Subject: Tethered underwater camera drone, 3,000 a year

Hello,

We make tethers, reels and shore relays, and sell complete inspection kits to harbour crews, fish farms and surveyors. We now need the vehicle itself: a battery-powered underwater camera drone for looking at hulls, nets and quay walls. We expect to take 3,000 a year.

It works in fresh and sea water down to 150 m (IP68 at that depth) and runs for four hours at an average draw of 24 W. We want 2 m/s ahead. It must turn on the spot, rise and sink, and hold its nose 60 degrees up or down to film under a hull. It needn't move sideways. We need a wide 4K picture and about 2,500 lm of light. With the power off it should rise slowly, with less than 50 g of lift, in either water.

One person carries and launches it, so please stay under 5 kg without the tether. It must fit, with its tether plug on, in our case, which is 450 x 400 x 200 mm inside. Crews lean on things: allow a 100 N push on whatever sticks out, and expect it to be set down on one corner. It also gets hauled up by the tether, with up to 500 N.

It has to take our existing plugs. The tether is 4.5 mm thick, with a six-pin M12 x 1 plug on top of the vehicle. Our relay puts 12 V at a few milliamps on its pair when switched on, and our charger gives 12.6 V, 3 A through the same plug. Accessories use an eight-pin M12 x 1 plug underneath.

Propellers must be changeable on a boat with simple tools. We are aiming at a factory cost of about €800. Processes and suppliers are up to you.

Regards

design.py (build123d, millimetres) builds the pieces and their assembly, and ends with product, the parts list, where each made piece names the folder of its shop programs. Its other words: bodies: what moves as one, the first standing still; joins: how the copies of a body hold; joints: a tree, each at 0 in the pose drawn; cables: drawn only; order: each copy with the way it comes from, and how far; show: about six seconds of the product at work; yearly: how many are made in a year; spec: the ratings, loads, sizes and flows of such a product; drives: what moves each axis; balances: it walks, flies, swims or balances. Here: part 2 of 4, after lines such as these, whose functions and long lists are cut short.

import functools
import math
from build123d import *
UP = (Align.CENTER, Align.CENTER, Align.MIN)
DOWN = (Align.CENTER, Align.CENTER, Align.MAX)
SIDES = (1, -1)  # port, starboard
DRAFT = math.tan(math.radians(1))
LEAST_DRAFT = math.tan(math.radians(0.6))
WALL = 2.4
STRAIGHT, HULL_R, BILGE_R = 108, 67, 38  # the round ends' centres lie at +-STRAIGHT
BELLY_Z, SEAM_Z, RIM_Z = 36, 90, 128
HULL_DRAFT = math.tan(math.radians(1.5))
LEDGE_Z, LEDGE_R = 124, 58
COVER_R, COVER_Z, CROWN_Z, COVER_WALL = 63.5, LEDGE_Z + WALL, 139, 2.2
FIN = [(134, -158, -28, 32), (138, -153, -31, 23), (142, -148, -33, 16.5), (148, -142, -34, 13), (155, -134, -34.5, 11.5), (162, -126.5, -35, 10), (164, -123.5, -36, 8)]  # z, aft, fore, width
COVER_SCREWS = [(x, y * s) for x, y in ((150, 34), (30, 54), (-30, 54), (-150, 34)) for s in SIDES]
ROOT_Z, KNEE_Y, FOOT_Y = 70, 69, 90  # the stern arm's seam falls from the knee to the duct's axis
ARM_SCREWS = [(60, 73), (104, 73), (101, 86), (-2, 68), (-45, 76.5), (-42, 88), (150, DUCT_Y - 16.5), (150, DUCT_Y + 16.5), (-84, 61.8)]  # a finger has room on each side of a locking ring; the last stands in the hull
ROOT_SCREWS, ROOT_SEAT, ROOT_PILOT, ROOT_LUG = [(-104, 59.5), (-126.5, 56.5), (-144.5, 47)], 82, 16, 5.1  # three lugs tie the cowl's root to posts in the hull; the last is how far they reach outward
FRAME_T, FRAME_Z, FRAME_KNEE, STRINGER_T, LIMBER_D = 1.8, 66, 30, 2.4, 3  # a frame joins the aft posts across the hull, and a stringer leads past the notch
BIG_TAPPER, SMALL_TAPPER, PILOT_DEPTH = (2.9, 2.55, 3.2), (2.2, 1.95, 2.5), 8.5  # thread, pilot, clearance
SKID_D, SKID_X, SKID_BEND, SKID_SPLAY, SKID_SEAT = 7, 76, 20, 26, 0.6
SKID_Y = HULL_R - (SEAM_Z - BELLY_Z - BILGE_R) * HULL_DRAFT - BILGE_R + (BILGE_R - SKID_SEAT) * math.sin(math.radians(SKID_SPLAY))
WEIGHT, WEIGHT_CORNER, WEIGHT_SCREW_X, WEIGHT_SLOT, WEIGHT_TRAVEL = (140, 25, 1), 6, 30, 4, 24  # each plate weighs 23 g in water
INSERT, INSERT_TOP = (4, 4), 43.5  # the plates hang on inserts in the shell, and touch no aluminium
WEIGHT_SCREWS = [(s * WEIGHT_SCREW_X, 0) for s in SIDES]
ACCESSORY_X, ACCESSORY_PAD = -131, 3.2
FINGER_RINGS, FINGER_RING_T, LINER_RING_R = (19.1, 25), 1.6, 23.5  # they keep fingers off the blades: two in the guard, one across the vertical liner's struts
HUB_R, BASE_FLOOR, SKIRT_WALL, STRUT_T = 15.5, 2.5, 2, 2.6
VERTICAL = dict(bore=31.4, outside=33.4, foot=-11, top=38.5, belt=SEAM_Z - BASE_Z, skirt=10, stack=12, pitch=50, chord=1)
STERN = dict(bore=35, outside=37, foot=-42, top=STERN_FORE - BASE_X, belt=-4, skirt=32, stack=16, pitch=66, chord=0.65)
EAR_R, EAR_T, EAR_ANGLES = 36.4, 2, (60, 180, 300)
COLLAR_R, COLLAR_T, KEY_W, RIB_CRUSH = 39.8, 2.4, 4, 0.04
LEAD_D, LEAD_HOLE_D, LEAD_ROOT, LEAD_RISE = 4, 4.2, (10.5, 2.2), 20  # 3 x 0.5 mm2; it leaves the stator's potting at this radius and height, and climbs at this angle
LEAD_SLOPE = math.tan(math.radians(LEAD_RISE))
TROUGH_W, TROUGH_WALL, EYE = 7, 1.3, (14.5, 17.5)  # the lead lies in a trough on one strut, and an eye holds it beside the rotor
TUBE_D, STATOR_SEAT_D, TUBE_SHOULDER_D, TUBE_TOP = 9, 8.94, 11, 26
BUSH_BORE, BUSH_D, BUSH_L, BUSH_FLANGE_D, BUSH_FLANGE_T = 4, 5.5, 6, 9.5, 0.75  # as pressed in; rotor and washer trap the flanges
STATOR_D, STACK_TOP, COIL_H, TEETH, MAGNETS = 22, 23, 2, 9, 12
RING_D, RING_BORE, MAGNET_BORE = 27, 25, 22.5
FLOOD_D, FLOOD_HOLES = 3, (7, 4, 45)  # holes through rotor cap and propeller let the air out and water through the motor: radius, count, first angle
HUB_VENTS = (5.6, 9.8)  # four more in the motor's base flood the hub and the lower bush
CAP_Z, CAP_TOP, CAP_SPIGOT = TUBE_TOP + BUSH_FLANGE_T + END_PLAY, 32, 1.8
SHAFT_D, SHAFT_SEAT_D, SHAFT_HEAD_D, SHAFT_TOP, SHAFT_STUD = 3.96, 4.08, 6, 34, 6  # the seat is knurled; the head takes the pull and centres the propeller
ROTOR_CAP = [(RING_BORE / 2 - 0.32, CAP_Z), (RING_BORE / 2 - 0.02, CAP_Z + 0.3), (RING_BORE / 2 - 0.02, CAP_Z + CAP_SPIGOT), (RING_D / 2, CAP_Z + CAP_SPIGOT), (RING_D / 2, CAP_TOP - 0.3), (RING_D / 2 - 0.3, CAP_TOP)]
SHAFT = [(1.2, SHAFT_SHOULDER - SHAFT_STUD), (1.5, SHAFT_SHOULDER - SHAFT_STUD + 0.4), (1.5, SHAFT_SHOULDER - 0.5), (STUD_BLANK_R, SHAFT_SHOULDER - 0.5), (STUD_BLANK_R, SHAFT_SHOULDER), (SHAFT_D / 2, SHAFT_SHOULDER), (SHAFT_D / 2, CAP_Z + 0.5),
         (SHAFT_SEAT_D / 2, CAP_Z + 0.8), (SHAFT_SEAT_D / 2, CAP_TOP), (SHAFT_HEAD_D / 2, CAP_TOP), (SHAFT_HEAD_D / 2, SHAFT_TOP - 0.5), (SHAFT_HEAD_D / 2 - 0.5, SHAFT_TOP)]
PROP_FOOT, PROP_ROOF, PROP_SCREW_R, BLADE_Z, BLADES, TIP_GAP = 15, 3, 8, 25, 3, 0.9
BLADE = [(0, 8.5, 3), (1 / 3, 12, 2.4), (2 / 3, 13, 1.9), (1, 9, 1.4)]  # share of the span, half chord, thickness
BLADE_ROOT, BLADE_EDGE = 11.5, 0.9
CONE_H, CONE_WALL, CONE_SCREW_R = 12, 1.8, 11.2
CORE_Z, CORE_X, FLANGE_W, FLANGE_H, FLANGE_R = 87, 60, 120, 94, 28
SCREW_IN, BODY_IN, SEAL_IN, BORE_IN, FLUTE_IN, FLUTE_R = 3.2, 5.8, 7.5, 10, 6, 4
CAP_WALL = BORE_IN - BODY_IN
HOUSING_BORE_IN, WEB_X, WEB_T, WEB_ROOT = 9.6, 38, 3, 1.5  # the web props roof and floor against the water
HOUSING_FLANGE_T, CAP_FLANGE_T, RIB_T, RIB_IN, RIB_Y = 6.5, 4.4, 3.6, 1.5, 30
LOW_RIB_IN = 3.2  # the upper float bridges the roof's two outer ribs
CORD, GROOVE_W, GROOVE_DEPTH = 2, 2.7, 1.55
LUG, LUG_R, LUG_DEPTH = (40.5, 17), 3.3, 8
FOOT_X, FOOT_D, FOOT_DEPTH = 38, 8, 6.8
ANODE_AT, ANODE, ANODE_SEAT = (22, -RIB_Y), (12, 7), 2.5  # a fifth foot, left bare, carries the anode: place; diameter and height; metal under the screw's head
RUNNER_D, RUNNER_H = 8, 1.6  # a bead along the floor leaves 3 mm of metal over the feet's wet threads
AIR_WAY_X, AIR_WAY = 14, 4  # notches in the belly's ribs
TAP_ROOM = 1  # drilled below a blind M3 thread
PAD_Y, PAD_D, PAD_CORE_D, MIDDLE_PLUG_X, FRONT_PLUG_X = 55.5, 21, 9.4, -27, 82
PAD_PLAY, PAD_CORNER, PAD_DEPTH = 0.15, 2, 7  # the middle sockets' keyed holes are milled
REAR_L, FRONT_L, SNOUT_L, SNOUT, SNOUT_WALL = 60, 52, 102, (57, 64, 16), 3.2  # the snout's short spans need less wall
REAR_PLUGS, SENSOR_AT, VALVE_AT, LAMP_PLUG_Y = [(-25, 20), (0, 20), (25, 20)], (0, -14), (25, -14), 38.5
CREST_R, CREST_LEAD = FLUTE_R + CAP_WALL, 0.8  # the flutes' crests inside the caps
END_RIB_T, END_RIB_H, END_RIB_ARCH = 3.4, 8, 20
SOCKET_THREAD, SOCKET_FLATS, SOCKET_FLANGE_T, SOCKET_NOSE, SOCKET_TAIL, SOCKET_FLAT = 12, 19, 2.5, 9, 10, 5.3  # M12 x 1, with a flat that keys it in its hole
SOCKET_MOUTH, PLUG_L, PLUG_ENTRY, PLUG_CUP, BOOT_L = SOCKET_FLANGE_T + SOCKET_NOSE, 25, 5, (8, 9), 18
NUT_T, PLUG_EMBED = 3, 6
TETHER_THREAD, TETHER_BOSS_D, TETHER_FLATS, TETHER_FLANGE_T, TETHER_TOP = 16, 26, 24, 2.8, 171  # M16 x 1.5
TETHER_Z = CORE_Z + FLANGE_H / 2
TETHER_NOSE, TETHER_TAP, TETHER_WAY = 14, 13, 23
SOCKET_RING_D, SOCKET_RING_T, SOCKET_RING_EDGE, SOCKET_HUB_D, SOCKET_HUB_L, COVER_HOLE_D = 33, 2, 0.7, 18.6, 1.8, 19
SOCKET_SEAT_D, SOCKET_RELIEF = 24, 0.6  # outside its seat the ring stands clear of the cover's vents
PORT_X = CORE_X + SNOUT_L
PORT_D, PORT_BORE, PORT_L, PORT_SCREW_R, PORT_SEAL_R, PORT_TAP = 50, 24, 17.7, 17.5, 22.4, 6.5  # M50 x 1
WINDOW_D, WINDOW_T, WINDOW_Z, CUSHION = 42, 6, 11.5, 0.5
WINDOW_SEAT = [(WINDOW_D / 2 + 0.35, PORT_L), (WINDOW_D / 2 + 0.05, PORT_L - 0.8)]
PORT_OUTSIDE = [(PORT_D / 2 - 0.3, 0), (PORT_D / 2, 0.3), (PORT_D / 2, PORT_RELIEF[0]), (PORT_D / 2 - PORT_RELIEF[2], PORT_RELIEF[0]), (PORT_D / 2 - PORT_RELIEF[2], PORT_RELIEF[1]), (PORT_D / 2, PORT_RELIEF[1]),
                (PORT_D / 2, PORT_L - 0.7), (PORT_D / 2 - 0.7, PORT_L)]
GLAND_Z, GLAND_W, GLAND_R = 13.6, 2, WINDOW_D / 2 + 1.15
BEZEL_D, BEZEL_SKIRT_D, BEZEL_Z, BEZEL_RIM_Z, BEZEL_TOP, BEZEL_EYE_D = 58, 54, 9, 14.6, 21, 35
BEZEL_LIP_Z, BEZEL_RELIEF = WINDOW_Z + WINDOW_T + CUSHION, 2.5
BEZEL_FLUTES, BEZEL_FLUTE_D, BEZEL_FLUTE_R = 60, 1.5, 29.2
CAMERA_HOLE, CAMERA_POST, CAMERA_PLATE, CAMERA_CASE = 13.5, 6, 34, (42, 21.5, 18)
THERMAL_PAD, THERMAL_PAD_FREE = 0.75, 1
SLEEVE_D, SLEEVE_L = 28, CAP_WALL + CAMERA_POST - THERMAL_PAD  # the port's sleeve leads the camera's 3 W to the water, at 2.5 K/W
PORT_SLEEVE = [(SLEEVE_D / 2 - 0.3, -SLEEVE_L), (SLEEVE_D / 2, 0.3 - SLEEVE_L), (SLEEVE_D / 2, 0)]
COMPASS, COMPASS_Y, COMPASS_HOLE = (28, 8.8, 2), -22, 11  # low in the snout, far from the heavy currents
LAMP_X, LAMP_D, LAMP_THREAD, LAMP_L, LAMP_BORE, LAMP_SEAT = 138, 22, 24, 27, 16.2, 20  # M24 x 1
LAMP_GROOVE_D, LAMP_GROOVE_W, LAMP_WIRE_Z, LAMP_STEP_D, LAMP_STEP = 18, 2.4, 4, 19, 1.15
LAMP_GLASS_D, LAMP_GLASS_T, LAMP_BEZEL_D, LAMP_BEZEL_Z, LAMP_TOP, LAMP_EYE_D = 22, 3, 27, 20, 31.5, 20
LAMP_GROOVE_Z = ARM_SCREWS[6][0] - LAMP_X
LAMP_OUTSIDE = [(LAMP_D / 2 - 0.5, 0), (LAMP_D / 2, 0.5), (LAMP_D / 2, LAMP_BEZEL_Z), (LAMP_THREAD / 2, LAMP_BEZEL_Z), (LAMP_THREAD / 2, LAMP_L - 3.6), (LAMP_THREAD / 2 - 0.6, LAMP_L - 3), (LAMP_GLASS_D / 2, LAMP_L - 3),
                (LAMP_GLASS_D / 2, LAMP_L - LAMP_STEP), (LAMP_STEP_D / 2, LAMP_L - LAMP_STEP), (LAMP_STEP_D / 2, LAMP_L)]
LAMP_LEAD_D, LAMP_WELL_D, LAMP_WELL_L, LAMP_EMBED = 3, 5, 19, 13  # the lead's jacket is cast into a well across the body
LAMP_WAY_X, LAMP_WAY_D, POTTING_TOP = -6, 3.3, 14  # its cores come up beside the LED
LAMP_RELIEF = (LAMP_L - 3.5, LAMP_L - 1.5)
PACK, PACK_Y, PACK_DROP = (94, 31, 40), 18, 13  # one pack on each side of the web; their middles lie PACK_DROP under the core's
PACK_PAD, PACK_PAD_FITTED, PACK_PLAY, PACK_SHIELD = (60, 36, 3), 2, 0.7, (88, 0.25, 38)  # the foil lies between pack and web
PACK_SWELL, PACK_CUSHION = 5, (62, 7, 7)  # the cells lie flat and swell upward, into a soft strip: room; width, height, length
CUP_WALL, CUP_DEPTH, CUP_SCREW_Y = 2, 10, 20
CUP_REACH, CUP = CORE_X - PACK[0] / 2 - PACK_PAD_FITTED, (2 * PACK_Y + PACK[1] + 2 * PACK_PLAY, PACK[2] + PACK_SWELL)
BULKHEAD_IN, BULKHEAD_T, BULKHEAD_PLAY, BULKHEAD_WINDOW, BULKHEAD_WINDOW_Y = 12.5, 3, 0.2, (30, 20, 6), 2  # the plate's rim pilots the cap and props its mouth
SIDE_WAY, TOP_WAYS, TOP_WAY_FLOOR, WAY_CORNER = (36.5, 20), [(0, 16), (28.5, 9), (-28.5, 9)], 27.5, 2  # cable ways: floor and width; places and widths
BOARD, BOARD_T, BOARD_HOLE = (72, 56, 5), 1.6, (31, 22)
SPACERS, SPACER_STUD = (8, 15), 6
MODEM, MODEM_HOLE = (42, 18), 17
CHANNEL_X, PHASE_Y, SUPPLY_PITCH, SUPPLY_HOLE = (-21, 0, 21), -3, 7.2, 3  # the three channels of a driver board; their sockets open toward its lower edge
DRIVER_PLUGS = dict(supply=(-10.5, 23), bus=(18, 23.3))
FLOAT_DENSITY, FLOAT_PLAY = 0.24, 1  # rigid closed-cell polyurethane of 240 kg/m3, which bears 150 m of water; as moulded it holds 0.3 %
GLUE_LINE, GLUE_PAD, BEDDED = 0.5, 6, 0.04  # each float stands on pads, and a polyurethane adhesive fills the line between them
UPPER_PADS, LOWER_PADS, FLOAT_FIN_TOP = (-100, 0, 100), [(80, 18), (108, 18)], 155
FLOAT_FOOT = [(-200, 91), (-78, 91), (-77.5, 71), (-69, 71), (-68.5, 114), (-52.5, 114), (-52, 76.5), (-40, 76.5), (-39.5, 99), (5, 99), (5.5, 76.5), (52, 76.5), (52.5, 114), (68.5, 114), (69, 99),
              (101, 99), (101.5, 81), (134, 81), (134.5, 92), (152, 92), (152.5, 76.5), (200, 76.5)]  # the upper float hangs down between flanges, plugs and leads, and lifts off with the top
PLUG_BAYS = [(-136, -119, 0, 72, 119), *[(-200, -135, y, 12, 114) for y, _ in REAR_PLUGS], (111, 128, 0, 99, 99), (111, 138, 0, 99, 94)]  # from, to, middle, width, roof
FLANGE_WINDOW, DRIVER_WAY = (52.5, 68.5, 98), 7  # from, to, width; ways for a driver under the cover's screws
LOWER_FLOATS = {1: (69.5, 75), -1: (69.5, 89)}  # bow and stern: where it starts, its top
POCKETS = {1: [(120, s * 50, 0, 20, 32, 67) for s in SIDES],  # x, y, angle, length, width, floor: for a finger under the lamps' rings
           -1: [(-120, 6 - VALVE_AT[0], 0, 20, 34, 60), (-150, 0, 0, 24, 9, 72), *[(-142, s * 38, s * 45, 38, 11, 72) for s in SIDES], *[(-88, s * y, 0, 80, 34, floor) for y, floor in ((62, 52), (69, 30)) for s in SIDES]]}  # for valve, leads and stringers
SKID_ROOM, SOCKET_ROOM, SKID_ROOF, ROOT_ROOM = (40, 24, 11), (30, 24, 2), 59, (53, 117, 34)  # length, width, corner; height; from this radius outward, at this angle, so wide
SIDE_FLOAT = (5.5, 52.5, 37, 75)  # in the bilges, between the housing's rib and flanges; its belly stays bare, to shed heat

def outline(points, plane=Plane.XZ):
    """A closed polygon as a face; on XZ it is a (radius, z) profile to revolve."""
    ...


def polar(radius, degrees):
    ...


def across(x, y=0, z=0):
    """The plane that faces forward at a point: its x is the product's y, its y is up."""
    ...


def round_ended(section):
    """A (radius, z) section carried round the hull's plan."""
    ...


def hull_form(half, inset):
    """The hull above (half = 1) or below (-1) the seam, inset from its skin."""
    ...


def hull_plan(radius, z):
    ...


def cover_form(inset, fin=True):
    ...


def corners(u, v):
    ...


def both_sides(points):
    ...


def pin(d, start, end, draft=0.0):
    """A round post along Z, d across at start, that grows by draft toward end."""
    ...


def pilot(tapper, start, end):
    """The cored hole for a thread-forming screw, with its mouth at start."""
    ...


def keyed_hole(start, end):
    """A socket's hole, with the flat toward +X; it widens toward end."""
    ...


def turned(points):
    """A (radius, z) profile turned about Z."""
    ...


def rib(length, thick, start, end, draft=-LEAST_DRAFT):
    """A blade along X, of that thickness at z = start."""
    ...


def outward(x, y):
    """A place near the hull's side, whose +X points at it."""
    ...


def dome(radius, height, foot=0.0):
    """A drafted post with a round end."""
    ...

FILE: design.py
def make_trim_weight():
    with BuildPart() as weight:
        with BuildSketch():
            RectangleRounded(*WEIGHT[:2], WEIGHT_CORNER)
            with GridLocations(2 * WEIGHT_SCREW_X, 0, 2, 1):
                SlotCenterToCenter(WEIGHT_TRAVEL, WEIGHT_SLOT, mode=Mode.SUBTRACT)
        extrude(amount=WEIGHT[2])
    return weight.part


# ---------------------------------------------------------------- thrusters

def lead_z(radius):
    return LEAD_ROOT[1] + (radius - LEAD_ROOT[0]) * LEAD_SLOPE


def along_lead(radius):
    """A place on the motor's lead; its z points outward along the lead."""
    return Location((radius, 0, lead_z(radius)), (0, 90 - LEAD_RISE, 0))


def strut_z(radius):
    """The struts' edges toward the propeller rise with the lead."""
    return (radius - HUB_R) * LEAD_SLOPE


def under_struts(radius, lift=0.0):
    return turned([(0, -100), (radius, -100), (radius, strut_z(radius) + lift), (HUB_R, lift), (0, lift)])


def trough(bore):
    """The lead's trough along +X; its eye is left solid, to be drilled."""
    with BuildPart() as body:
        with BuildSketch(Plane.XY.offset(-0.5)):
            with Locations((EYE[0], 0)):
                Rectangle(bore + 0.8 - EYE[0], TROUGH_W, align=(Align.MIN, Align.CENTER))
        extrude(amount=20, taper=0.6)
        with BuildSketch():
            with Locations((EYE[1], 0)):
                Rectangle(bore - 0.5 - EYE[1], LEAD_HOLE_D + 0.1, align=(Align.MIN, Align.CENTER))
        slot = extrude(amount=20, taper=-0.6, mode=Mode.PRIVATE)
        add(slot.split(Plane(along_lead(bore) * Pos(LEAD_HOLE_D / 2 + 0.1) * Rot(0, -90, 0))), mode=Mode.SUBTRACT)
        split(bisect_by=Plane(along_lead(bore) * Pos(-LEAD_HOLE_D / 2 - TROUGH_WALL) * Rot(0, 90, 0)))
        add(under_struts(2 * bore, -0.4), mode=Mode.SUBTRACT)
    return body.part


def liner_moulding(size):
    """Duct, three struts, motor base and bearing tube in one; the tube has stock on its seat and in its bore."""
    bore, outside, foot, top, belt, skirt = (size[k] for k in ("bore", "outside", "foot", "top", "belt", "skirt"))
    lean, seat = LEAST_DRAFT, STACK_TOP - size["stack"]
    with BuildPart() as liner:
        waist = strut_z(bore) - 0.3
        add(turned([(bore, waist), (bore + (top - waist) * lean, top), (outside - (top - belt) * lean, top), (outside, belt), (outside - (belt - foot) * lean, foot), (bore + (waist - foot) * lean, foot)]))
        add(turned([(0, -BASE_FLOOR), (HUB_R - SKIRT_WALL, -BASE_FLOOR), (HUB_R - SKIRT_WALL + skirt * lean, -skirt), (HUB_R, -skirt), (HUB_R + skirt * lean, 0), (TUBE_SHOULDER_D / 2 + 0.15, 0),
                    (TUBE_SHOULDER_D / 2, seat), (TUBE_D / 2 + 0.5, seat), (TUBE_D / 2 + 0.15, TUBE_TOP), (0, TUBE_TOP)]))
        with PolarLocations(0, 3):
            add(Pos((HUB_R + bore) / 2, 0) * rib(bore - HUB_R + 1.8, STRUT_T + 0.3, waist + 1, 1 - skirt, -DRAFT) & under_struts(2 * bore))
        add(trough(bore))
        with PolarLocations(CONE_SCREW_R, 2, start_angle=90):
            add(pin(4.8, -skirt, -1, LEAST_DRAFT) + Pos(1.6, 0) * rib(3.2, 4.6, -skirt, -1, LEAST_DRAFT))
            add(pilot(SMALL_TAPPER, -skirt, min(PILOT_DEPTH - skirt, -BASE_FLOOR)), mode=Mode.SUBTRACT)
        add([pin(BUSH_D - 1, TUBE_TOP / 2, end, DRAFT) for end in (-5, TUBE_TOP + 1)], mode=Mode.SUBTRACT)
        with Locations(corners(*HUB_VENTS)):
            add(pin(FLOOD_D, 0.5, -BASE_FLOOR - 0.5), mode=Mode.SUBTRACT)
        if size is VERTICAL:
            add(turned([(LINER_RING_R - 0.7, 3 - skirt), (LINER_RING_R + 0.7, 3 - skirt), (LINER_RING_R + 0.9, 5), (LINER_RING_R - 0.9, 5)]) & under_struts(2 * bore, -0.2))
            with BuildSketch(Plane.XY.offset(belt)):
                for angle in EAR_ANGLES:
                    with Locations(Rot(0, 0, angle)):
                        with Locations((EAR_R - 0.95, 0)):
                            RectangleRounded(6.3, 7, 1.5)
                        with Locations((EAR_R, 0)):
                            Circle(SMALL_TAPPER[2] / 2, mode=Mode.SUBTRACT)
            extrude(amount=EAR_T)
        else:
            with BuildSketch(Plane.XY.offset(belt)):
                Circle(COLLAR_R)
                Circle(outside - 1, mode=Mode.SUBTRACT)
                with Locations([(0, s * (outside + 2.05)) for s in SIDES]):
                    Rectangle(KEY_W, 4, mode=Mode.SUBTRACT)
            extrude(amount=COLLAR_T)
    return liner.part


def liner(size):
    with BuildPart() as drilled:
        add(liner_moulding(size))
        seat = STACK_TOP - size["stack"]
        add(pin(TUBE_SHOULDER_D + 2, seat, TUBE_TOP) - pin(STATOR_SEAT_D, seat, TUBE_TOP), mode=Mode.SUBTRACT)
        add(pin(BUSH_D, -5, TUBE_TOP + 1), mode=Mode.SUBTRACT)
        add(along_lead(EYE[0]) * pin(LEAD_HOLE_D, -1.5, size["outside"]), mode=Mode.SUBTRACT)
    return drilled.part


def make_vertical_liner():
    return liner(VERTICAL)


def make_stern_liner():
    return liner(STERN)


def make_hub_cone():
    with BuildPart() as room:
        add(dome(HUB_R - CONE_WALL, CONE_H - CONE_WALL, -1))
        with Locations([(0, s * CONE_SCREW_R) for s in SIDES]):
            add(pin(7.2, 0, CONE_H, DRAFT), mode=Mode.SUBTRACT)
    with BuildPart() as cone:
        add(dome(HUB_R, CONE_H))
        add(room.part, mode=Mode.SUBTRACT)
        with Locations([(0, s * CONE_SCREW_R) for s in SIDES]):
            add(pin(4.6, CONE_WALL, CONE_H, DRAFT), mode=Mode.SUBTRACT)
            add(pin(SMALL_TAPPER[2], -1, CONE_H), mode=Mode.SUBTRACT)
        add(pin(2.5, CONE_H - 4, CONE_H + 1), mode=Mode.SUBTRACT)  # flushing hole
    return cone.part


def blade_rows(size, hand):
    """For each section across the blade: radius, half chord, rise per millimetre of chord, thickness."""
    radii = [BLADE_ROOT + share * (size["bore"] + 0.5 - BLADE_ROOT) for share, _, _ in BLADE]
    return [(r, chord * size["chord"], hand * size["pitch"] / (2 * math.pi * (r + 2)), t) for r, (_, chord, t) in zip(radii, BLADE)]


def under_blade(size, hand):
    """The room between a blade's chord and the hub's foot."""
    sections = []
    for radius, chord, rise, _ in blade_rows(size, hand):
        reach = chord + 0.8
        sections.append(outline([(-reach - 1, PROP_FOOT - 5), (reach + 1, PROP_FOOT - 5), (reach, BLADE_Z + reach * rise), (-reach, BLADE_Z - reach * rise)], across(radius)).outer_wire())
    return Solid.make_loft(sections)


def propeller(size, hand):
    top, low = CAP_TOP + PROP_ROOF, PROP_FOOT
    with BuildPart() as blade:
        for radius, chord, rise, thick in blade_rows(size, hand):
            with BuildSketch(across(radius, 0, BLADE_Z)):
                with BuildLine():
                    for face in SIDES:
                        Spline([(u, u * rise + face * t / 2) for u, t in ((-chord, BLADE_EDGE), (0, thick), (chord, BLADE_EDGE))])
                        Line((face * chord, face * chord * rise - BLADE_EDGE / 2), (face * chord, face * chord * rise + BLADE_EDGE / 2))
                make_face()
        loft()
        Cylinder(size["bore"] - TIP_GAP + 0.25, 100, mode=Mode.INTERSECT)
    with BuildPart() as screw:
        add(turned([(0, low), (HUB_R + 0.35, low), (HUB_R, top - 1), (HUB_R - 1, top), (0, top)]))
        with PolarLocations(0, BLADES, start_angle=90):
            add(blade.part)
            add(pin(2 * HUB_R + 0.9, low, top, DRAFT) & under_blade(size, hand))  # drafted the other way
        add(pin(RING_D + 0.2, CAP_TOP, low - 1, DRAFT), mode=Mode.SUBTRACT)
        add(pin(SHAFT_HEAD_D + 0.2, CAP_TOP - 1, top + 1), mode=Mode.SUBTRACT)
        with Locations([(s * PROP_SCREW_R, 0) for s in SIDES]):
            add(pin(3.4, CAP_TOP - 1, top + 1), mode=Mode.SUBTRACT)
        with PolarLocations(*FLOOD_HOLES):
            add(pin(FLOOD_D, CAP_TOP - 1, top + 1), mode=Mode.SUBTRACT)
    return screw.part


def make_vertical_propeller_right():
    return propeller(VERTICAL, 1)


def make_vertical_propeller_left():
    return propeller(VERTICAL, -1)


def make_stern_propeller_right():
    return propeller(STERN, 1)


def make_stern_propeller_left():
    return propeller(STERN, -1)


def make_rotor_cap():
    with BuildPart() as cap:
        add(turned([(BUSH_BORE / 2 + 0.3, CAP_Z), *ROTOR_CAP, (BUSH_BORE / 2 + 0.3, CAP_TOP), (BUSH_BORE / 2, CAP_TOP - 0.3), (BUSH_BORE / 2, CAP_Z + 0.3)]))
        with GridLocations(2 * PROP_SCREW_R, 0, 2, 1):
            Hole(1.5, CAP_TOP + 1)  # M3
        with PolarLocations(*FLOOD_HOLES):
            Hole(FLOOD_D / 2, CAP_TOP + 1)
    return cap.part


def make_shaft():
    with BuildPart() as shaft:
        revolve(outline([(0, SHAFT[0][1]), *SHAFT, (0, SHAFT_TOP)]), Axis.Z)
    return shaft.part


def stator(size):
    foot = STACK_TOP - size["stack"]
    with BuildPart() as wound:
        with BuildSketch(Plane.XY.offset(foot)):
            Circle(STATOR_D / 2)
            with PolarLocations(STATOR_D / 2, TEETH, start_angle=180 / TEETH):
                Rectangle(7, 1.2, mode=Mode.SUBTRACT)
            Circle(TUBE_D / 2, mode=Mode.SUBTRACT)
        extrude(amount=size["stack"])
        with BuildSketch(across(6.3, 0, foot + size["stack"] / 2)) as turns:
            RectangleRounded(4, size["stack"] + 2 * COIL_H, 1.6)
        coil = extrude(turns.sketch, amount=3.4, mode=Mode.PRIVATE)
        with PolarLocations(0, TEETH):
            add(coil)
        with Locations((LEAD_ROOT[0], 0, 0.1)):
            Box(4, LEAD_D + 2, foot, align=(Align.MAX, Align.CENTER, Align.MIN))  # the lead's end is potted with the windings
    return wound.part


def magnet_ring(size):
    foot = STACK_TOP - size["stack"]
    with BuildPart() as ring:
        add(pin(RING_D, foot, CAP_Z + CAP_SPIGOT) - pin(RING_BORE, foot, CAP_TOP))
        with BuildSketch(Plane.XY.offset(foot)):
            Circle(RING_BORE / 2 + 0.2)
            Circle(MAGNET_BORE / 2, mode=Mode.SUBTRACT)
            with PolarLocations(RING_BORE / 2, MAGNETS):
                Rectangle(4, 1.2, mode=Mode.SUBTRACT)
        extrude(amount=size["stack"])
    return ring.part


def make_bush():
    with BuildPart() as bush:
        end = BUSH_FLANGE_T - BUSH_L
        add(turned([(BUSH_BORE / 2, end), (BUSH_D / 2 - 0.3, end), (BUSH_D / 2, end + 0.5), (BUSH_D / 2, 0), (BUSH_FLANGE_D / 2, 0), (BUSH_FLANGE_D / 2, BUSH_FLANGE_T), (BUSH_BORE / 2, BUSH_FLANGE_T)]))
    return bush.part


# ---------------------------------------------------------------- pressure core

def core_section(inset, z=0.0):
    with BuildSketch(Plane.XY.offset(z)) as section:
        RectangleRounded(FLANGE_W - 2 * inset, FLANGE_H - 2 * inset, FLANGE_R - inset)
    return section.sketch.face()


def flange_points(inset):
    """Twelve places round the flange."""
    diagonal = (FLANGE_R - inset) * math.sqrt(0.5)
    return corners(16, FLANGE_H / 2 - inset) + corners(FLANGE_W / 2 - FLANGE_R + diagonal, FLANGE_H / 2 - FLANGE_R + diagonal) + corners(FLANGE_W / 2 - inset, LUG[1])


def drawn(section, start, end, inset, draft):
    """The core's section from z = start to end, shrinking by draft."""
    return Solid.make_loft([section(inset, start).outer_wire(), section(inset + abs(end - start) * draft, end).outer_wire()], ruled=True)


def cast_band(start, end, inset):
    """A length of the housing's outside, drafted up and down from the parting."""
    with BuildPart() as band:
        with BuildSketch():
            with Locations(((start + end) / 2, 0)):
                Rectangle(end - start, FLANGE_W - 2 * inset)
        extrude(amount=FLANGE_H / 2 - inset, taper=1)
        fillet(band.edges().group_by(Axis.Z)[-1].filter_by(Axis.X), FLANGE_R - inset)
        mirror(about=Plane.XY)
    return band.part


def web_section(z, grown):
    """The web with its flared roots, which end inside roof and floor."""
    half, root = WEB_T / 2 + grown, FLANGE_H / 2 - HOUSING_BORE_IN - WEB_ROOT - 0.25 - grown
    side = [(half + WEB_ROOT + 1, -root - WEB_ROOT - 1), (half, -root), (half, root), (half + WEB_ROOT + 1, root + WEB_ROOT + 1)]
    return outline(side + [(-u, -v) for u, v in side], Plane.XY.offset(z)).outer_wire()


def housing_bore(end, reach=CORE_X + 2):
    """The half of the room that one slide forms, with the web and the bulkhead's lugs."""
    with BuildPart() as room:
        add(drawn(core_section, reach, 0, HOUSING_BORE_IN - (reach - CORE_X) * LEAST_DRAFT, LEAST_DRAFT))
        add(Solid.make_loft([web_section(WEB_X, 0), web_section(-1, (WEB_X + 1) * LEAST_DRAFT)], ruled=True), mode=Mode.SUBTRACT)
        for y, z in corners(*LUG):
            add(Pos(y, z) * pin(2 * LUG_R, reach, 0, LEAST_DRAFT), mode=Mode.SUBTRACT)
            add(Pos(y + math.copysign(6, y), z) * rib(12, 3.4, reach, 0, LEAST_DRAFT), mode=Mode.SUBTRACT)
        with Locations([(s * RIB_Y, HOUSING_BORE_IN + RUNNER_H - (FLANGE_H + RUNNER_D) / 2) for s in SIDES]):
            add(pin(RUNNER_D, reach, 0, LEAST_DRAFT), mode=Mode.SUBTRACT)
    return Plane((0, 0, 0), x_dir=(0, end, 0), z_dir=(end, 0, 0)).location * room.part

HOUSING_FEET = corners(FOOT_X, RIB_Y)


def pad_seat(side):
    return Plane((MIDDLE_PLUG_X, side * PAD_Y, 0), x_dir=(0, 0, 1), z_dir=(0, side, 0)).location


def housing_outside(stock=0.0):
    top = FLANGE_H / 2
    with BuildPart() as body:
        add(cast_band(-CORE_X, CORE_X, BODY_IN - 0.3))
        add([cast_band(*sorted((s * (CORE_X - HOUSING_FLANGE_T), s * (CORE_X + 3))), 0) for s in SIDES])
        add(cast_band(-RIB_T / 2 - 0.8, RIB_T / 2 + 0.8, RIB_IN))
        for s in SIDES:
            long_rib = rib(2 * CORE_X - 4, RIB_T, s * (top - RIB_IN - 0.3), s * (top - BORE_IN), 2 * DRAFT)
            with Locations([(0, y) for y in (-RIB_Y, RIB_Y)]):
                add(long_rib.split(Plane.XY.offset(top - LOW_RIB_IN), Keep.BOTTOM) if s > 0 else long_rib - [Pos(e * AIR_WAY_X) * Rot(0, 0, 90) * rib(2 * RIB_T, AIR_WAY, BODY_IN - top, -top, 0.3) for e in SIDES])
            add(long_rib if s > 0 else long_rib - [Pos(x, y) * pin(2 * INSERT[0] + 3, BORE_IN - top + 1, -top, 0.3) for x, y in WEIGHT_SCREWS])  # under the web it makes way for the shell's bosses
            add(pad_seat(s) * pin(PAD_D, -5, stock))
        add(pin(TETHER_BOSS_D, top + stock, top - BORE_IN, 2 * DRAFT))
        add([Pos(x, y) * pin(FOOT_D, -top, BORE_IN - top, 2 * DRAFT) for x, y in HOUSING_FEET + [ANODE_AT]])
        Box(2 * (CORE_X + stock), 200, 200, mode=Mode.INTERSECT)
    return body.part


def housing_casting(stock=0.0):
    with BuildPart() as casting:
        add(housing_outside(stock))
        add([housing_bore(end) for end in SIDES], mode=Mode.SUBTRACT)
        add(pin(TETHER_THREAD - 3, FLANGE_H / 2 - 12, FLANGE_H, 2 * DRAFT), mode=Mode.SUBTRACT)
        add([pad_seat(s) * pin(PAD_CORE_D, -9, 1, 2 * DRAFT) for s in SIDES], mode=Mode.SUBTRACT)
    return casting.part


def pad_hole():
    """The outline of a middle socket's hole, with the flat toward +X."""
    with BuildSketch() as hole:
        Circle(SOCKET_THREAD / 2 + PAD_PLAY)
        split(bisect_by=Plane.YZ.offset(SOCKET_FLAT + PAD_PLAY), keep=Keep.BOTTOM)
        fillet(hole.vertices().group_by(Axis.X)[-1], PAD_CORNER)
    return hole.sketch.face()


def make_centre_housing():
    """The origin is the middle of the core."""
    with BuildPart() as housing:
        add(housing_casting())
        for end in SIDES:
            with Locations(Plane((end * CORE_X, 0, 0), x_dir=(0, end, 0), z_dir=(end, 0, 0))):
                with Locations(flange_points(SCREW_IN)):
                    Cylinder(1.5, HOUSING_FLANGE_T, align=DOWN, mode=Mode.SUBTRACT)  # M3
                with Locations(corners(*LUG)):
                    add(tapped(3, LUG_DEPTH), mode=Mode.SUBTRACT)
            extrude(pad_seat(end) * pad_hole(), amount=PAD_DEPTH, dir=(0, -end, 0), mode=Mode.SUBTRACT)
        with Locations((0, 0, FLANGE_H / 2)):
            add(tapped(TETHER_THREAD, TETHER_TAP, 1.5, TETHER_WAY), mode=Mode.SUBTRACT)  # the drill notches the web for the socket's leads
        with Locations([Location((x, y, -FLANGE_H / 2), (180, 0, 0)) for x, y in HOUSING_FEET + [ANODE_AT]]):
            add(tapped(3, FOOT_DEPTH), mode=Mode.SUBTRACT)
    return housing.part


def tapped(d, depth, pitch=0.5, drilled=None):
    """A blind thread below z = 0, with the tap drill's hole under it."""
    drill, floor = (d - pitch) / 2, -(drilled or depth + 2 * pitch * TAP_ROOM)
    return turned([(0, 0), (0, floor - 0.36 * drill), (drill, floor), (drill, -depth), (d / 2, -depth), (d / 2, 0)])


def snout_section(inset, z):
    with BuildSketch(Plane((0, SEAM_Z - CORE_Z, z))) as section:
        RectangleRounded(SNOUT[0] - 2 * inset, SNOUT[1] - 2 * inset, SNOUT[2] - inset)
    return section.sketch.face()


def cap_form(length, inset, snout=False):
    """An end cap from its mouth at z = 0: the outside, or with an inset the room. Flutes give the screws way and stiffen the wall."""
    start = -1 if inset else 1
    with BuildPart() as form:
        add(drawn(core_section, start, length - inset, BODY_IN + inset + start * LEAST_DRAFT, LEAST_DRAFT))
        fillet(form.edges().group_by(Axis.Z)[-1], 5 - inset)
        for x, y in flange_points(FLUTE_IN):
            add(Pos(x, y) * pin(2 * (FLUTE_R + inset), start - 1, length + 1, LEAST_DRAFT), mode=Mode.SUBTRACT)
        if snout:
            add(drawn(snout_section, length - 8, SNOUT_L - inset, inset * SNOUT_WALL / CAP_WALL, LEAST_DRAFT))
    return form.part


def end_cap(length, snout):
    with BuildPart() as cap:
        add(cap_form(length, 0, snout))
        extrude(core_section(0), amount=CAP_FLANGE_T, taper=1)
        add(cap_form(length, CAP_WALL, snout), mode=Mode.SUBTRACT)
        lead = turned([(CREST_R - CREST_LEAD, 0), (CREST_R + 0.2, 0), (CREST_R + 0.2, CREST_LEAD + 0.2)])
        add(Solid.extrude(core_section(BORE_IN + 0.3), (0, 0, 2)) & Compound([Pos(x, y) * lead for x, y in flange_points(FLUTE_IN)]), mode=Mode.SUBTRACT)  # leads the bulkhead in
        with BuildSketch():
            add(core_section(SEAL_IN - GROOVE_W / 2))
            add(core_section(SEAL_IN + GROOVE_W / 2), mode=Mode.SUBTRACT)
        extrude(amount=GROOVE_DEPTH, mode=Mode.SUBTRACT)
        with Locations(flange_points(SCREW_IN)):
            Cylinder(1.7, CAP_FLANGE_T, align=UP, mode=Mode.SUBTRACT)
    return cap.part


def end_rib(wall, floor):
    """A rib across the cap's floor, arched out along the walls at +-wall."""
    edge, toe = floor - END_RIB_H, floor - END_RIB_H - END_RIB_ARCH
    with BuildPart() as web:
        add(rib(2 * wall + 4, END_RIB_T, floor + 1, toe, -LEAST_DRAFT))
        with BuildSketch(Plane.XZ):
            with Locations((0, edge - 2 * END_RIB_ARCH)):
                RectangleRounded(2 * wall, 4 * END_RIB_ARCH, END_RIB_ARCH)
        extrude(amount=END_RIB_T, both=True, mode=Mode.SUBTRACT)
    return web.part


def make_rear_cap():
    floor = REAR_L - CAP_WALL
    with BuildPart() as cap:
        add(end_cap(REAR_L, False))
        with Locations([Location((s * 12.5, 0), 90) for s in SIDES]):
            add(end_rib(FLANGE_H / 2 - FLUTE_IN - FLUTE_R - 2.5, floor))
        with Locations((0, 3)):
            add(end_rib(FLANGE_W / 2 - BORE_IN, floor))
        with Locations([Location(place, 90) for place in (*REAR_PLUGS, SENSOR_AT, VALVE_AT)]):
            add(keyed_hole(floor - 1, REAR_L + 1), mode=Mode.SUBTRACT)
    return cap.part


PORT_SCREWS = [polar(PORT_SCREW_R, 90 * k) for k in range(4)]


def side_hole(side):
    """The hole of a front thruster's socket, in the cap's own coordinates."""
    return Plane((0, 0, FRONT_PLUG_X - CORE_X), x_dir=(0, 1, 0), z_dir=(side, 0, 0)).location * keyed_hole(FLANGE_W / 2 - BORE_IN - 1, FLANGE_W)


def make_front_cap():
    floor = SNOUT_L - CAP_WALL
    with BuildPart() as cap:
        add(end_cap(FRONT_L, True))
        with Locations([Location((s * LAMP_PLUG_Y, 0), 90) for s in SIDES]):
            add(keyed_hole(FRONT_L - CAP_WALL - 1, FRONT_L + 1), mode=Mode.SUBTRACT)
        with Locations((0, SEAM_Z - CORE_Z)):
            with Locations(corners(CAMERA_HOLE, CAMERA_HOLE)):
                add(pin(5, floor - CAMERA_POST, floor + 1, DRAFT))
                add(pilot(SMALL_TAPPER, floor - CAMERA_POST, floor + 0.5), mode=Mode.SUBTRACT)
            with Locations([(s * COMPASS_HOLE, COMPASS_Y) for s in SIDES]):
                add(pin(5, floor - CAMERA_POST, floor + 1, DRAFT))
                add(pilot(SMALL_TAPPER, floor - CAMERA_POST, floor), mode=Mode.SUBTRACT)
            add(pin(SLEEVE_D + 0.2, floor - 1, SNOUT_L + 1, DRAFT), mode=Mode.SUBTRACT)
            with Locations(PORT_SCREWS):
                add(pin(3.4, floor - 1, SNOUT_L + 1), mode=Mode.SUBTRACT)
            add(pin(2 * PORT_SEAL_R + GROOVE_W, SNOUT_L - GROOVE_DEPTH, SNOUT_L) - pin(2 * PORT_SEAL_R - GROOVE_W, floor, SNOUT_L), mode=Mode.SUBTRACT)
        add([side_hole(s) for s in SIDES], mode=Mode.SUBTRACT)
    return cap.part


def make_camera_port():
    seat = WINDOW_SEAT[-1][0]
    with BuildPart() as port:
        add(turned([(PORT_BORE / 2, -SLEEVE_L), *PORT_SLEEVE, *PORT_OUTSIDE, *WINDOW_SEAT, (seat, GLAND_Z + GLAND_W), (GLAND_R, GLAND_Z + GLAND_W), (GLAND_R, GLAND_Z), (seat, GLAND_Z), (seat, WINDOW_Z), (PORT_BORE / 2, WINDOW_Z)]))
        with Locations([Location((x, y, 0), (180, 0, 0)) for x, y in PORT_SCREWS]):
            add(tapped(3, PORT_TAP), mode=Mode.SUBTRACT)
    return port.part


def make_nose_bezel():
    with BuildPart() as bezel:
        add(turned([(PORT_D / 2, BEZEL_Z), (BEZEL_SKIRT_D / 2, BEZEL_Z), (BEZEL_SKIRT_D / 2, BEZEL_RIM_Z), (BEZEL_D / 2, BEZEL_RIM_Z), (BEZEL_D / 2, BEZEL_TOP - 1), (BEZEL_D / 2 - 1, BEZEL_TOP),
                    (BEZEL_EYE_D / 2 + 2, BEZEL_TOP), (BEZEL_EYE_D / 2, BEZEL_TOP - 2), (BEZEL_EYE_D / 2, BEZEL_LIP_Z), (PORT_D / 2 + 0.2, BEZEL_LIP_Z), (PORT_D / 2 + 0.2, BEZEL_LIP_Z - BEZEL_RELIEF), (PORT_D / 2, BEZEL_LIP_Z - BEZEL_RELIEF)]))
        with PolarLocations(BEZEL_FLUTE_R, BEZEL_FLUTES):
            add(pin(BEZEL_FLUTE_D, BEZEL_RIM_Z - 1, BEZEL_TOP + 1), mode=Mode.SUBTRACT)
    return bezel.part


def make_socket_ring():
    with BuildPart() as ring:
        bore, hub, rim = SOCKET_THREAD / 2, SOCKET_HUB_D / 2, SOCKET_RING_D / 2
        add(turned([(bore, -SOCKET_HUB_L), (hub - 0.3, -SOCKET_HUB_L), (hub, 0.3 - SOCKET_HUB_L), (hub, 0), (SOCKET_SEAT_D / 2, 0), (SOCKET_SEAT_D / 2, SOCKET_RELIEF), (rim, SOCKET_RELIEF),
                    (rim, SOCKET_RING_T - SOCKET_RING_EDGE), (rim - SOCKET_RING_EDGE, SOCKET_RING_T), (bore, SOCKET_RING_T)]))
    return ring.part


def drilled_hole(d, depth):
    return turned([(0, 0), (0, -depth - 0.3 * d), (d / 2, -depth), (d / 2, 0)])


LAMP_WELL = across(LAMP_D / 2, 0, LAMP_WIRE_Z).location


def make_lamp_body():
    with BuildPart() as body:
        add(turned([(0, 0), *LAMP_OUTSIDE, (LAMP_BORE / 2, LAMP_L), (LAMP_BORE / 2, LAMP_SEAT), (0, LAMP_SEAT)]))
        groove = (LAMP_GROOVE_Z - LAMP_GROOVE_W / 2, LAMP_GROOVE_Z + LAMP_GROOVE_W / 2)
        add(pin(LAMP_THREAD, *groove) - pin(LAMP_GROOVE_D, *groove), mode=Mode.SUBTRACT)
        add(LAMP_WELL * drilled_hole(LAMP_WELL_D, LAMP_WELL_L), mode=Mode.SUBTRACT)
        add(Pos(LAMP_WAY_X, 0) * pin(LAMP_WAY_D, LAMP_WIRE_Z, LAMP_SEAT), mode=Mode.SUBTRACT)
    return body.part


def make_lamp_bezel():
    lip, wide = LAMP_L + LAMP_GLASS_T, LAMP_THREAD / 2 + 0.1
    with BuildPart() as bezel:
        add(turned([(LAMP_THREAD / 2, LAMP_BEZEL_Z), (LAMP_BEZEL_D / 2, LAMP_BEZEL_Z), (LAMP_BEZEL_D / 2, LAMP_TOP - 0.6), (LAMP_BEZEL_D / 2 - 0.6, LAMP_TOP), (LAMP_EYE_D / 2 + 0.8, LAMP_TOP), (LAMP_EYE_D / 2, LAMP_TOP - 0.8),
                    (LAMP_EYE_D / 2, lip), (LAMP_GLASS_D / 2 + 0.3, lip), (LAMP_GLASS_D / 2 + 0.3, LAMP_RELIEF[1]), (wide, LAMP_RELIEF[1]), (wide, LAMP_RELIEF[0]), (LAMP_THREAD / 2, LAMP_RELIEF[0])]))
    return bezel.part


BULKHEAD_HOLES = corners(*LUG) + [(s * CUP_SCREW_Y, -PACK_DROP) for s in SIDES]
BULKHEAD_THREADS = corners(*BOARD_HOLE)


def bulkhead_outline():
    """Its scallops take the crests of the cap's flutes."""
    with BuildSketch() as rim:
        add(core_section(BULKHEAD_IN))
        with Locations(flange_points(FLUTE_IN)):
            Circle(CREST_R + BULKHEAD_PLAY, mode=Mode.SUBTRACT)
        with Locations([(s * (SIDE_WAY[0] + 10), 0) for s in SIDES]):
            RectangleRounded(20, SIDE_WAY[1], WAY_CORNER, mode=Mode.SUBTRACT)
        for x, width in TOP_WAYS:
            with Locations((x, TOP_WAY_FLOOR + 10)):
                RectangleRounded(width, 20, WAY_CORNER, mode=Mode.SUBTRACT)
    return rim.sketch.face()


def make_bulkhead():
    with BuildPart() as plate:
        with BuildSketch():
            add(bulkhead_outline())
            with Locations((0, BULKHEAD_WINDOW_Y)):
                RectangleRounded(*BULKHEAD_WINDOW, mode=Mode.SUBTRACT)
            with Locations(BULKHEAD_HOLES):
                Circle(1.7, mode=Mode.SUBTRACT)
            with Locations(BULKHEAD_THREADS):
                Circle(1.5, mode=Mode.SUBTRACT)  # M3
        extrude(amount=BULKHEAD_T)
    return plate.part


def make_battery_cup():
    """z = 0 is the floor that the packs' ends bear on through a pad; the posts reach the bulkhead."""
    with BuildPart() as cup:
        with BuildSketch(Plane((0, PACK_SWELL / 2, CUP_WALL))):
            RectangleRounded(CUP[0] + 2 * CUP_WALL, CUP[1] + 2 * CUP_WALL, 2 + CUP_WALL)
        extrude(amount=-CUP_WALL - CUP_DEPTH, taper=-0.6)
        with BuildSketch(Plane((0, PACK_SWELL / 2, 0))):
            RectangleRounded(*CUP, 2)
        extrude(amount=-CUP_DEPTH - 1, taper=-0.6, mode=Mode.SUBTRACT)
        with Locations([(s * CUP_SCREW_Y, 0) for s in SIDES]):
            add(pin(6, CUP_REACH, 1, DRAFT))
            add(pilot(BIG_TAPPER, CUP_REACH, CUP_REACH - PILOT_DEPTH), mode=Mode.SUBTRACT)
    return cup.part


def bare_board():
    with BuildPart() as board:
        with BuildSketch():
            RectangleRounded(*BOARD)
            with Locations(corners(*BOARD_HOLE)):
                Circle(1.6, mode=Mode.SUBTRACT)
        extrude(amount=BOARD_T)
    return board.part


def make_driver_board():
    with BuildPart() as board:
        add(bare_board())
        with Locations(DRIVER_PLUGS["supply"]), GridLocations(SUPPLY_PITCH, 0, 2, 1):
            Hole(SUPPLY_HOLE / 2)  # the supply's leads are soldered in, and end in a plug
    return board.part


def make_power_board():
    return bare_board()


def make_control_board():
    return bare_board()


def make_compass_board():
    with BuildPart() as board:
        with BuildSketch():
            RectangleRounded(*COMPASS)
            with GridLocations(2 * COMPASS_HOLE, 0, 2, 1):
                Circle(SMALL_TAPPER[2] / 2, mode=Mode.SUBTRACT)
        extrude(amount=BOARD_T)
    return board.part


def cap_seat(end):
    return Plane((end * CORE_X, 0, CORE_Z), x_dir=(0, end, 0), z_dir=(end, 0, 0)).location


def core_room(play):
    """What the floats leave free round the core."""
    band = lambda inset, start, end: across(start, 0, CORE_Z).location * Solid.extrude(core_section(inset - play), (0, 0, end - start))
    with BuildPart() as room:
        add([band(BODY_IN - 0.4, -CORE_X, CORE_X), band(RIB_IN, -RIB_T + 0.6 - play, RIB_T - 0.6 + play)])
        for y, inset in ((-RIB_Y, LOW_RIB_IN), (0, RIB_IN), (RIB_Y, LOW_RIB_IN)):
            with Locations((0, y, CORE_Z)):
                Box(2 * CORE_X, RIB_T + 1 + 2 * play, FLANGE_H / 2 - inset + play, align=UP)
        for end, length in zip(SIDES, (FRONT_L, REAR_L)):
            add(band(0, *sorted((end * (FLANGE_WINDOW[0] + FLOAT_PLAY - play), end * (FLANGE_WINDOW[1] - FLOAT_PLAY + play)))))
            add(cap_seat(end) * drawn(core_section, 0, length + play, BODY_IN - play, LEAST_DRAFT))
        add(cap_seat(1) * Solid.extrude(snout_section(-play, FRONT_L - 1), (0, 0, SNOUT_L - FRONT_L + 8)))
    return room.part


def under_upper_float(lift=0.0):
    with BuildPart() as room:
        with BuildSketch(Plane.XZ):
            add(outline([*FLOAT_FOOT, (200, 0), (-200, 0)], Plane.XY))
            if lift:
                offset(amount=lift, kind=Kind.INTERSECTION)
        extrude(amount=100, both=True)
        for start, end, y, width, roof in PLUG_BAYS:
            with Locations(((start + end) / 2, y)):
                Box(end - start + 2 * lift, width + 2 * lift, roof + lift, align=UP)
        add(core_room(FLOAT_PLAY + lift))
    return room.part


def clear_of_port():
    return Pos(PORT_X, 0, SEAM_Z) * Solid.make_box(50, 200, 200, Plane((0, -100, -100)))


def make_upper_float():
    """It is bonded under the upper shell's ledge, and reaches into the cover and its fin."""
    side, neck, shoulder = HULL_R - WALL - FLOAT_PLAY, LEDGE_R - FLOAT_PLAY, LEDGE_Z - GLUE_LINE
    flank = [(side - abs(z - SEAM_Z) * HULL_DRAFT, z) for z in (ROOT_Z, SEAM_Z, shoulder)]
    with BuildPart() as block:
        add(round_ended(outline([(0, ROOT_Z), *flank, (neck, shoulder), (neck, COVER_Z), (0, COVER_Z)], Plane.YZ)))
        add(cover_form(COVER_WALL + FLOAT_PLAY) & Solid.extrude(hull_plan(neck, COVER_Z), (0, 0, FLOAT_FIN_TOP - COVER_Z)))
        with Locations([(x, s * (LEDGE_R + 2), shoulder) for x in UPPER_PADS for s in SIDES]):
            Box(3 * GLUE_PAD, GLUE_PAD - 2, GLUE_LINE, align=UP)
        add([under_upper_float(), clear_of_port()], mode=Mode.SUBTRACT)
        with BuildSketch(Plane.XY.offset(ROOT_Z)):
            Circle(TETHER_BOSS_D / 2 + 2 * FLOAT_PLAY)
            with GridLocations(FLANGE_WINDOW[0] + FLANGE_WINDOW[1], 0, 2, 1):
                Rectangle(FLANGE_WINDOW[1] - FLANGE_WINDOW[0], FLANGE_WINDOW[2])
            Rectangle(2 * RIB_T + 1, FLANGE_WINDOW[2])
            with Locations((FIN[2][2] + 2, 0)):
                Rectangle(FLANGE_WINDOW[1] - FIN[2][2] - 4, RIB_T + 1 + 2 * FLOAT_PLAY, align=(Align.MIN, Align.CENTER))
            with Locations([(x, y - math.copysign(DRIVER_WAY / 4, y)) for x, y in COVER_SCREWS]):
                RectangleRounded(DRIVER_WAY, 1.5 * DRIVER_WAY, 2)
        extrude(amount=100, mode=Mode.SUBTRACT)
        for places, width, inboard, z in ((COVER_SCREWS, 12, 6, LEDGE_Z - 3), (both_sides(ARM_SCREWS[-1:]), 9, 11, ROOT_Z)):
            with BuildSketch(Plane.XY.offset(z)):
                with Locations([outward(x, y) for x, y in places]), Locations((12.5 - inboard, 0)):
                    RectangleRounded(25, width, 3.5)
            extrude(amount=100, mode=Mode.SUBTRACT)
    return block.part


def outboard(start, end, inner, top):
    return Solid.make_box(end - start, HULL_R, top, Plane((start, inner, 0)))


def make_side_float():
    start, end, inner, top = SIDE_FLOAT
    with BuildPart() as block:
        add(hull_form(-1, WALL + GLUE_LINE))
        add([hull_form(-1, WALL + BEDDED) & outboard(x, x + GLUE_PAD, 0, SEAM_Z) for x in (start + GLUE_PAD, end - 2 * GLUE_PAD)])
        add(outboard(start, end, inner, top), mode=Mode.INTERSECT)
        add(core_room(FLOAT_PLAY), mode=Mode.SUBTRACT)
    return block.part


def float_pockets(end, grown=0.0):
    """What is sunk into a lower float from above."""
    with BuildPart() as pockets:
        for x, y, angle, length, width, floor in POCKETS[end]:
            with BuildSketch(Plane.XY.offset(floor - grown)):
                with Locations(Location((x, y), angle)):
                    RectangleRounded(length + 2 * grown, width + 2 * grown, 3)
            extrude(amount=SEAM_Z)
    return pockets.part


def lower_float(end):
    """The lower shell's room at the bow (end = 1) or the stern, where it straddles the frame."""
    start, top = LOWER_FLOATS[end]
    with BuildPart() as block:
        add(Pos(0, 0, GLUE_LINE - FLOAT_PLAY) * hull_form(-1, WALL + FLOAT_PLAY))
        with Locations([(end * x, y, BELLY_Z + WALL) for x, y in both_sides(LOWER_PADS)]):
            Cylinder(GLUE_PAD, 2 * GLUE_LINE, align=UP)
        add(Solid.make_box(120, 200, top, Plane((min(end * start, end * (start + 120)), -100, 0))), mode=Mode.INTERSECT)
        add([core_room(FLOAT_PLAY), clear_of_port(), float_pockets(end)], mode=Mode.SUBTRACT)
        with BuildSketch():
            with Locations([(end * (SKID_X + (SKID_ROOM[1] - SKID_ROOM[0]) / 2), s * (SKID_Y - 1)) for s in SIDES]):
                RectangleRounded(*SKID_ROOM)
            if end < 0:
                with Locations((ACCESSORY_X + 2, 0)):
                    RectangleRounded(*SOCKET_ROOM)
                with Locations([Location((-STRAIGHT, 0), s * ROOT_ROOM[1]) for s in SIDES]):
                    with Locations((ROOT_ROOM[0], 0)):
                        RectangleRounded(HULL_R, ROOT_ROOM[2], 3, align=(Align.MIN, Align.CENTER))
        extrude(amount=SEAM_Z, mode=Mode.SUBTRACT)
        with Locations([(end * SKID_X, s * (SKID_Y - 1 + SKID_ROOM[1] / 2)) for s in SIDES]):
            Box(SKID_ROOM[1], SKID_ROOM[1], SKID_ROOF, align=UP, mode=Mode.SUBTRACT)
        if end < 0:
            slot = [(HULL_R, 0), (HULL_R, SEAM_Z), (FRAME_KNEE - FLOAT_PLAY, SEAM_Z), (FRAME_KNEE - FLOAT_PLAY, FRAME_Z + FLOAT_PLAY)]
            extrude(outline([*slot, *[(-y, z) for y, z in slot[::-1]]], across(ROOT_SCREWS[-1][0])), amount=FRAME_T / 2 + 1.5 * FLOAT_PLAY, both=True, mode=Mode.SUBTRACT)
    return block.part


def make_lower_bow_float():
    return lower_float(1)


def make_lower_stern_float():
    return lower_float(-1)


# ---------------------------------------------------------------- bought parts

def make_battery():
    with BuildPart() as pack:
        Box(*PACK)
        fillet(pack.edges(), 2.5)
    return pack.part


def make_battery_pad():
    with BuildPart() as pad:
        Box(*PACK_PAD, align=DOWN)
    return pad.part


def make_battery_cushion():
    with BuildPart() as strip:
        Box(*PACK_CUSHION, align=(Align.CENTER, Align.MAX, Align.MAX))
    return strip.part


def make_battery_shield():
    with BuildPart() as foil:
        Box(*PACK_SHIELD)
    return foil.part


CAMERA_BACK = -BOARD_T - CAMERA_CASE[2]


def make_camera():
    """z = 0 is the face of the aluminium plate that spreads its heat; sensor and encoder lie in the case behind it."""
    reach = CAMERA_POST + CAP_WALL + WINDOW_Z - 0.8
    with BuildPart() as camera:
        with BuildSketch():
            RectangleRounded(CAMERA_PLATE, CAMERA_PLATE, 3)
            with Locations(corners(CAMERA_HOLE, CAMERA_HOLE)):
                Circle(SMALL_TAPPER[2] / 2, mode=Mode.SUBTRACT)
        extrude(amount=-BOARD_T)
        with Locations((0, 0, -BOARD_T)):
            Box(*CAMERA_CASE, align=DOWN)
        with Locations([(s * MODEM_HOLE, 0, CAMERA_BACK) for s in SIDES]):
            Cylinder(1.5, SPACER_STUD + 1, align=UP, mode=Mode.SUBTRACT)  # M3
        add(turned([(0, 0), (9, 0), (9, 5), (7, 5), (7, 13), (11.5, 15), (11.5, reach - 1.5), (8, reach - 1.5), (5, reach - 0.4), (0, reach)]))
    return camera.part


def make_modem():
    with BuildPart() as modem:
        with BuildSketch():
            RectangleRounded(*MODEM, 2)
            with Locations([(s * MODEM_HOLE, 0) for s in SIDES]):
                Circle(1.6, mode=Mode.SUBTRACT)
        extrude(amount=BOARD_T)
        Box(24, 14, 7, align=UP)
    return modem.part


def gland_flange(flats, thick, thread):
    """A hexagon above z = 0 with the groove of its face seal."""
    inner = thread / 2 + 0.4
    return hexagon(flats, thick, 0) - turned([(inner, 0), (inner, 1.15), (inner + 2, 1.15), (inner + 2, 0)])


def keyed_stem(start, end):
    return pin(SOCKET_THREAD, start, end).split(Plane.YZ.offset(SOCKET_FLAT), Keep.BOTTOM)


def make_socket(poles=3):
    with BuildPart() as socket:
        add(gland_flange(SOCKET_FLATS, SOCKET_FLANGE_T, SOCKET_THREAD))
        add([keyed_stem(-SOCKET_TAIL, 0), pin(SOCKET_THREAD, 0, SOCKET_MOUTH)])
        add(pin(8, SOCKET_MOUTH - PLUG_ENTRY, SOCKET_MOUTH), mode=Mode.SUBTRACT)
        with PolarLocations(2.6, poles):
            add(pin(1.6 if poles < 4 else 1, 0, -SOCKET_TAIL - 2.5))
    return socket.part


def make_belly_socket():
    """It goes through the shell from inside, and z = 0 is the shell's skin. Contacts and lead are moulded into its boot, for the wet."""
    back = -ACCESSORY_PAD - SOCKET_FLANGE_T
    with BuildPart() as socket:
        add(keyed_stem(-ACCESSORY_PAD, SOCKET_MOUTH))
        add(Pos(0, 0, back) * hexagon(SOCKET_FLATS, SOCKET_FLANGE_T, 0))
        add(turned([(0, back), (7, back), (6.5, back - BOOT_L + 6), (3.5, back - BOOT_L + 2), (3, back - BOOT_L), (0, back - BOOT_L)]))
        add(pin(8, SOCKET_MOUTH - PLUG_ENTRY, SOCKET_MOUTH), mode=Mode.SUBTRACT)
    return socket.part

def make_plug():
    """Its lead is soldered on in the cup at its back."""
    mouth = SOCKET_MOUTH
    with BuildPart() as plug:
        add(turned([(0, mouth - PLUG_ENTRY + 0.2), (3.95, mouth - PLUG_ENTRY + 0.2), (3.95, mouth), (5.9, mouth), (5.9, mouth + 1.5), (4.9, mouth + 1.5), (4.9, PLUG_L), (0, PLUG_L)]))
        add(pin(PLUG_CUP[0], PLUG_L - PLUG_CUP[1], PLUG_L), mode=Mode.SUBTRACT)
    return plug.part


def make_plug_potting():
    with BuildPart() as resin:
        add(pin(PLUG_CUP[0] - 0.04, PLUG_L - PLUG_CUP[1], PLUG_L))
        add(pin(LEAD_D, PLUG_L - PLUG_EMBED, PLUG_L), mode=Mode.SUBTRACT)
    return resin.part


def make_locking_ring():
    mouth = SOCKET_MOUTH
    with BuildPart() as ring:
        add(turned([(6, mouth - PLUG_ENTRY), (8.2, mouth - PLUG_ENTRY), (8.2, mouth + 2), (7.2, mouth + 3), (5, mouth + 3), (5, mouth + 1.5), (6, mouth + 1.5)]))
        with PolarLocations(8.8, 10):
            add(pin(2.8, 0, mouth + 4), mode=Mode.SUBTRACT)
    return ring.part


def make_socket_cap():
    mouth = SOCKET_MOUTH
    with BuildPart() as cap:
        add(turned([(6, 4), (8, 4), (8, mouth + 1), (7, mouth + 2), (0, mouth + 2), (0, mouth), (6, mouth)]))
    return cap.part


def make_depth_sensor():
    with BuildPart() as sensor:
        add(gland_flange(SOCKET_FLATS, 6, SOCKET_THREAD))
        add(keyed_stem(-SOCKET_TAIL, 0))
        add(pin(4, 3, 7), mode=Mode.SUBTRACT)
    return sensor.part


def make_relief_valve():
    """The sea presses its poppet shut; the poppet's cartridge unscrews for the vacuum test."""
    with BuildPart() as valve:
        add(gland_flange(SOCKET_FLATS, 4, SOCKET_THREAD))
        add([keyed_stem(-SOCKET_TAIL, 0), pin(13, 4, 8)])
        add(pin(5, -SOCKET_TAIL, 2), mode=Mode.SUBTRACT)
        with Locations((0, 0, 8)):
            Box(14, 1.6, 3, mode=Mode.SUBTRACT)
    return valve.part


def make_tether_socket():
    with BuildPart() as socket:
        add(gland_flange(TETHER_FLATS, TETHER_FLANGE_T, TETHER_THREAD))
        add(pin(TETHER_THREAD, 0, -9))
        add(pin(SOCKET_THREAD, -13, TETHER_NOSE))
        add(pin(8, TETHER_NOSE - 6, TETHER_NOSE), mode=Mode.SUBTRACT)
    return socket.part


def make_tether_plug():
    start, top = CROWN_Z + SOCKET_RING_T + 0.5 - TETHER_Z, TETHER_TOP - TETHER_Z
    with BuildPart() as plug:
        add(turned([(6, start), (8, start), (8, start + 10), (6.2, start + 11.5), (5.6, start + 13), (5.6, top - 9), (6.3, top - 8.5), (6.3, top - 1), (5.3, top), (0, top), (0, TETHER_NOSE - 5.8), (3.95, TETHER_NOSE - 5.8), (3.95, TETHER_NOSE), (6, TETHER_NOSE)]))
        with PolarLocations(8.3, 12):
            add(pin(1.6, start + 1, start + 12), mode=Mode.SUBTRACT)
        with PolarLocations(6.8, 6):
            add(pin(2.2, top - 8, top + 1), mode=Mode.SUBTRACT)
    return plug.part


def notched_disc(thick):
    """The outline of the LED's board, with the notch for its wires."""
    with BuildPart() as plate:
        Cylinder(8, thick, align=UP)
        with Locations((LAMP_WAY_X - 2, 0)):
            Box(6, 3, 3 * thick, mode=Mode.SUBTRACT)
    return plate.part


def make_lamp_potting():
    with BuildPart() as resin:
        add(LAMP_WELL * pin(LAMP_WELL_D - 0.04, -0.3, -LAMP_WELL_L))
        add(Pos(LAMP_WAY_X, 0) * pin(LAMP_WAY_D - 0.04, LAMP_WIRE_Z, POTTING_TOP))
        add(LAMP_WELL * pin(LAMP_LEAD_D, 0, -LAMP_EMBED), mode=Mode.SUBTRACT)
    return resin.part


def make_led():
    with BuildPart() as led:
        add(notched_disc(1.6))
        Box(5, 5, 2.4, align=UP)
        with Locations((0, 0, 2.4)):
            Sphere(2.2, arc_size1=0, align=UP)
    return led.part


def make_reflector():
    high = LAMP_L - LAMP_SEAT - THERMAL_PAD - 1.6
    with BuildPart() as reflector:
        add(turned([(3.8, 0), (4.8, 0), (5.2, 1.5), (8, high - 0.8), (8, high), (7.4, high), (4.3, 1.5)]))
    return reflector.part


def disc(d, thick):
    with BuildPart() as glass:
        Cylinder(d / 2, thick, align=UP)
        chamfer(glass.edges().filter_by(GeomType.CIRCLE), 0.3)
    return glass.part


def flat_ring(d, bore, thick):
    with BuildPart() as ring:
        Cylinder(d / 2, thick)
        Cylinder(bore / 2, thick, mode=Mode.SUBTRACT)
    return ring.part


def plain_washer(d, bore, thick):
    with BuildPart() as washer:
        Cylinder(d / 2, thick, align=UP)
        Hole(bore / 2)
    return washer.part


def o_ring(bore, cord):
    with BuildPart() as ring:
        Torus((bore + cord) / 2, cord / 2)
    return ring.part
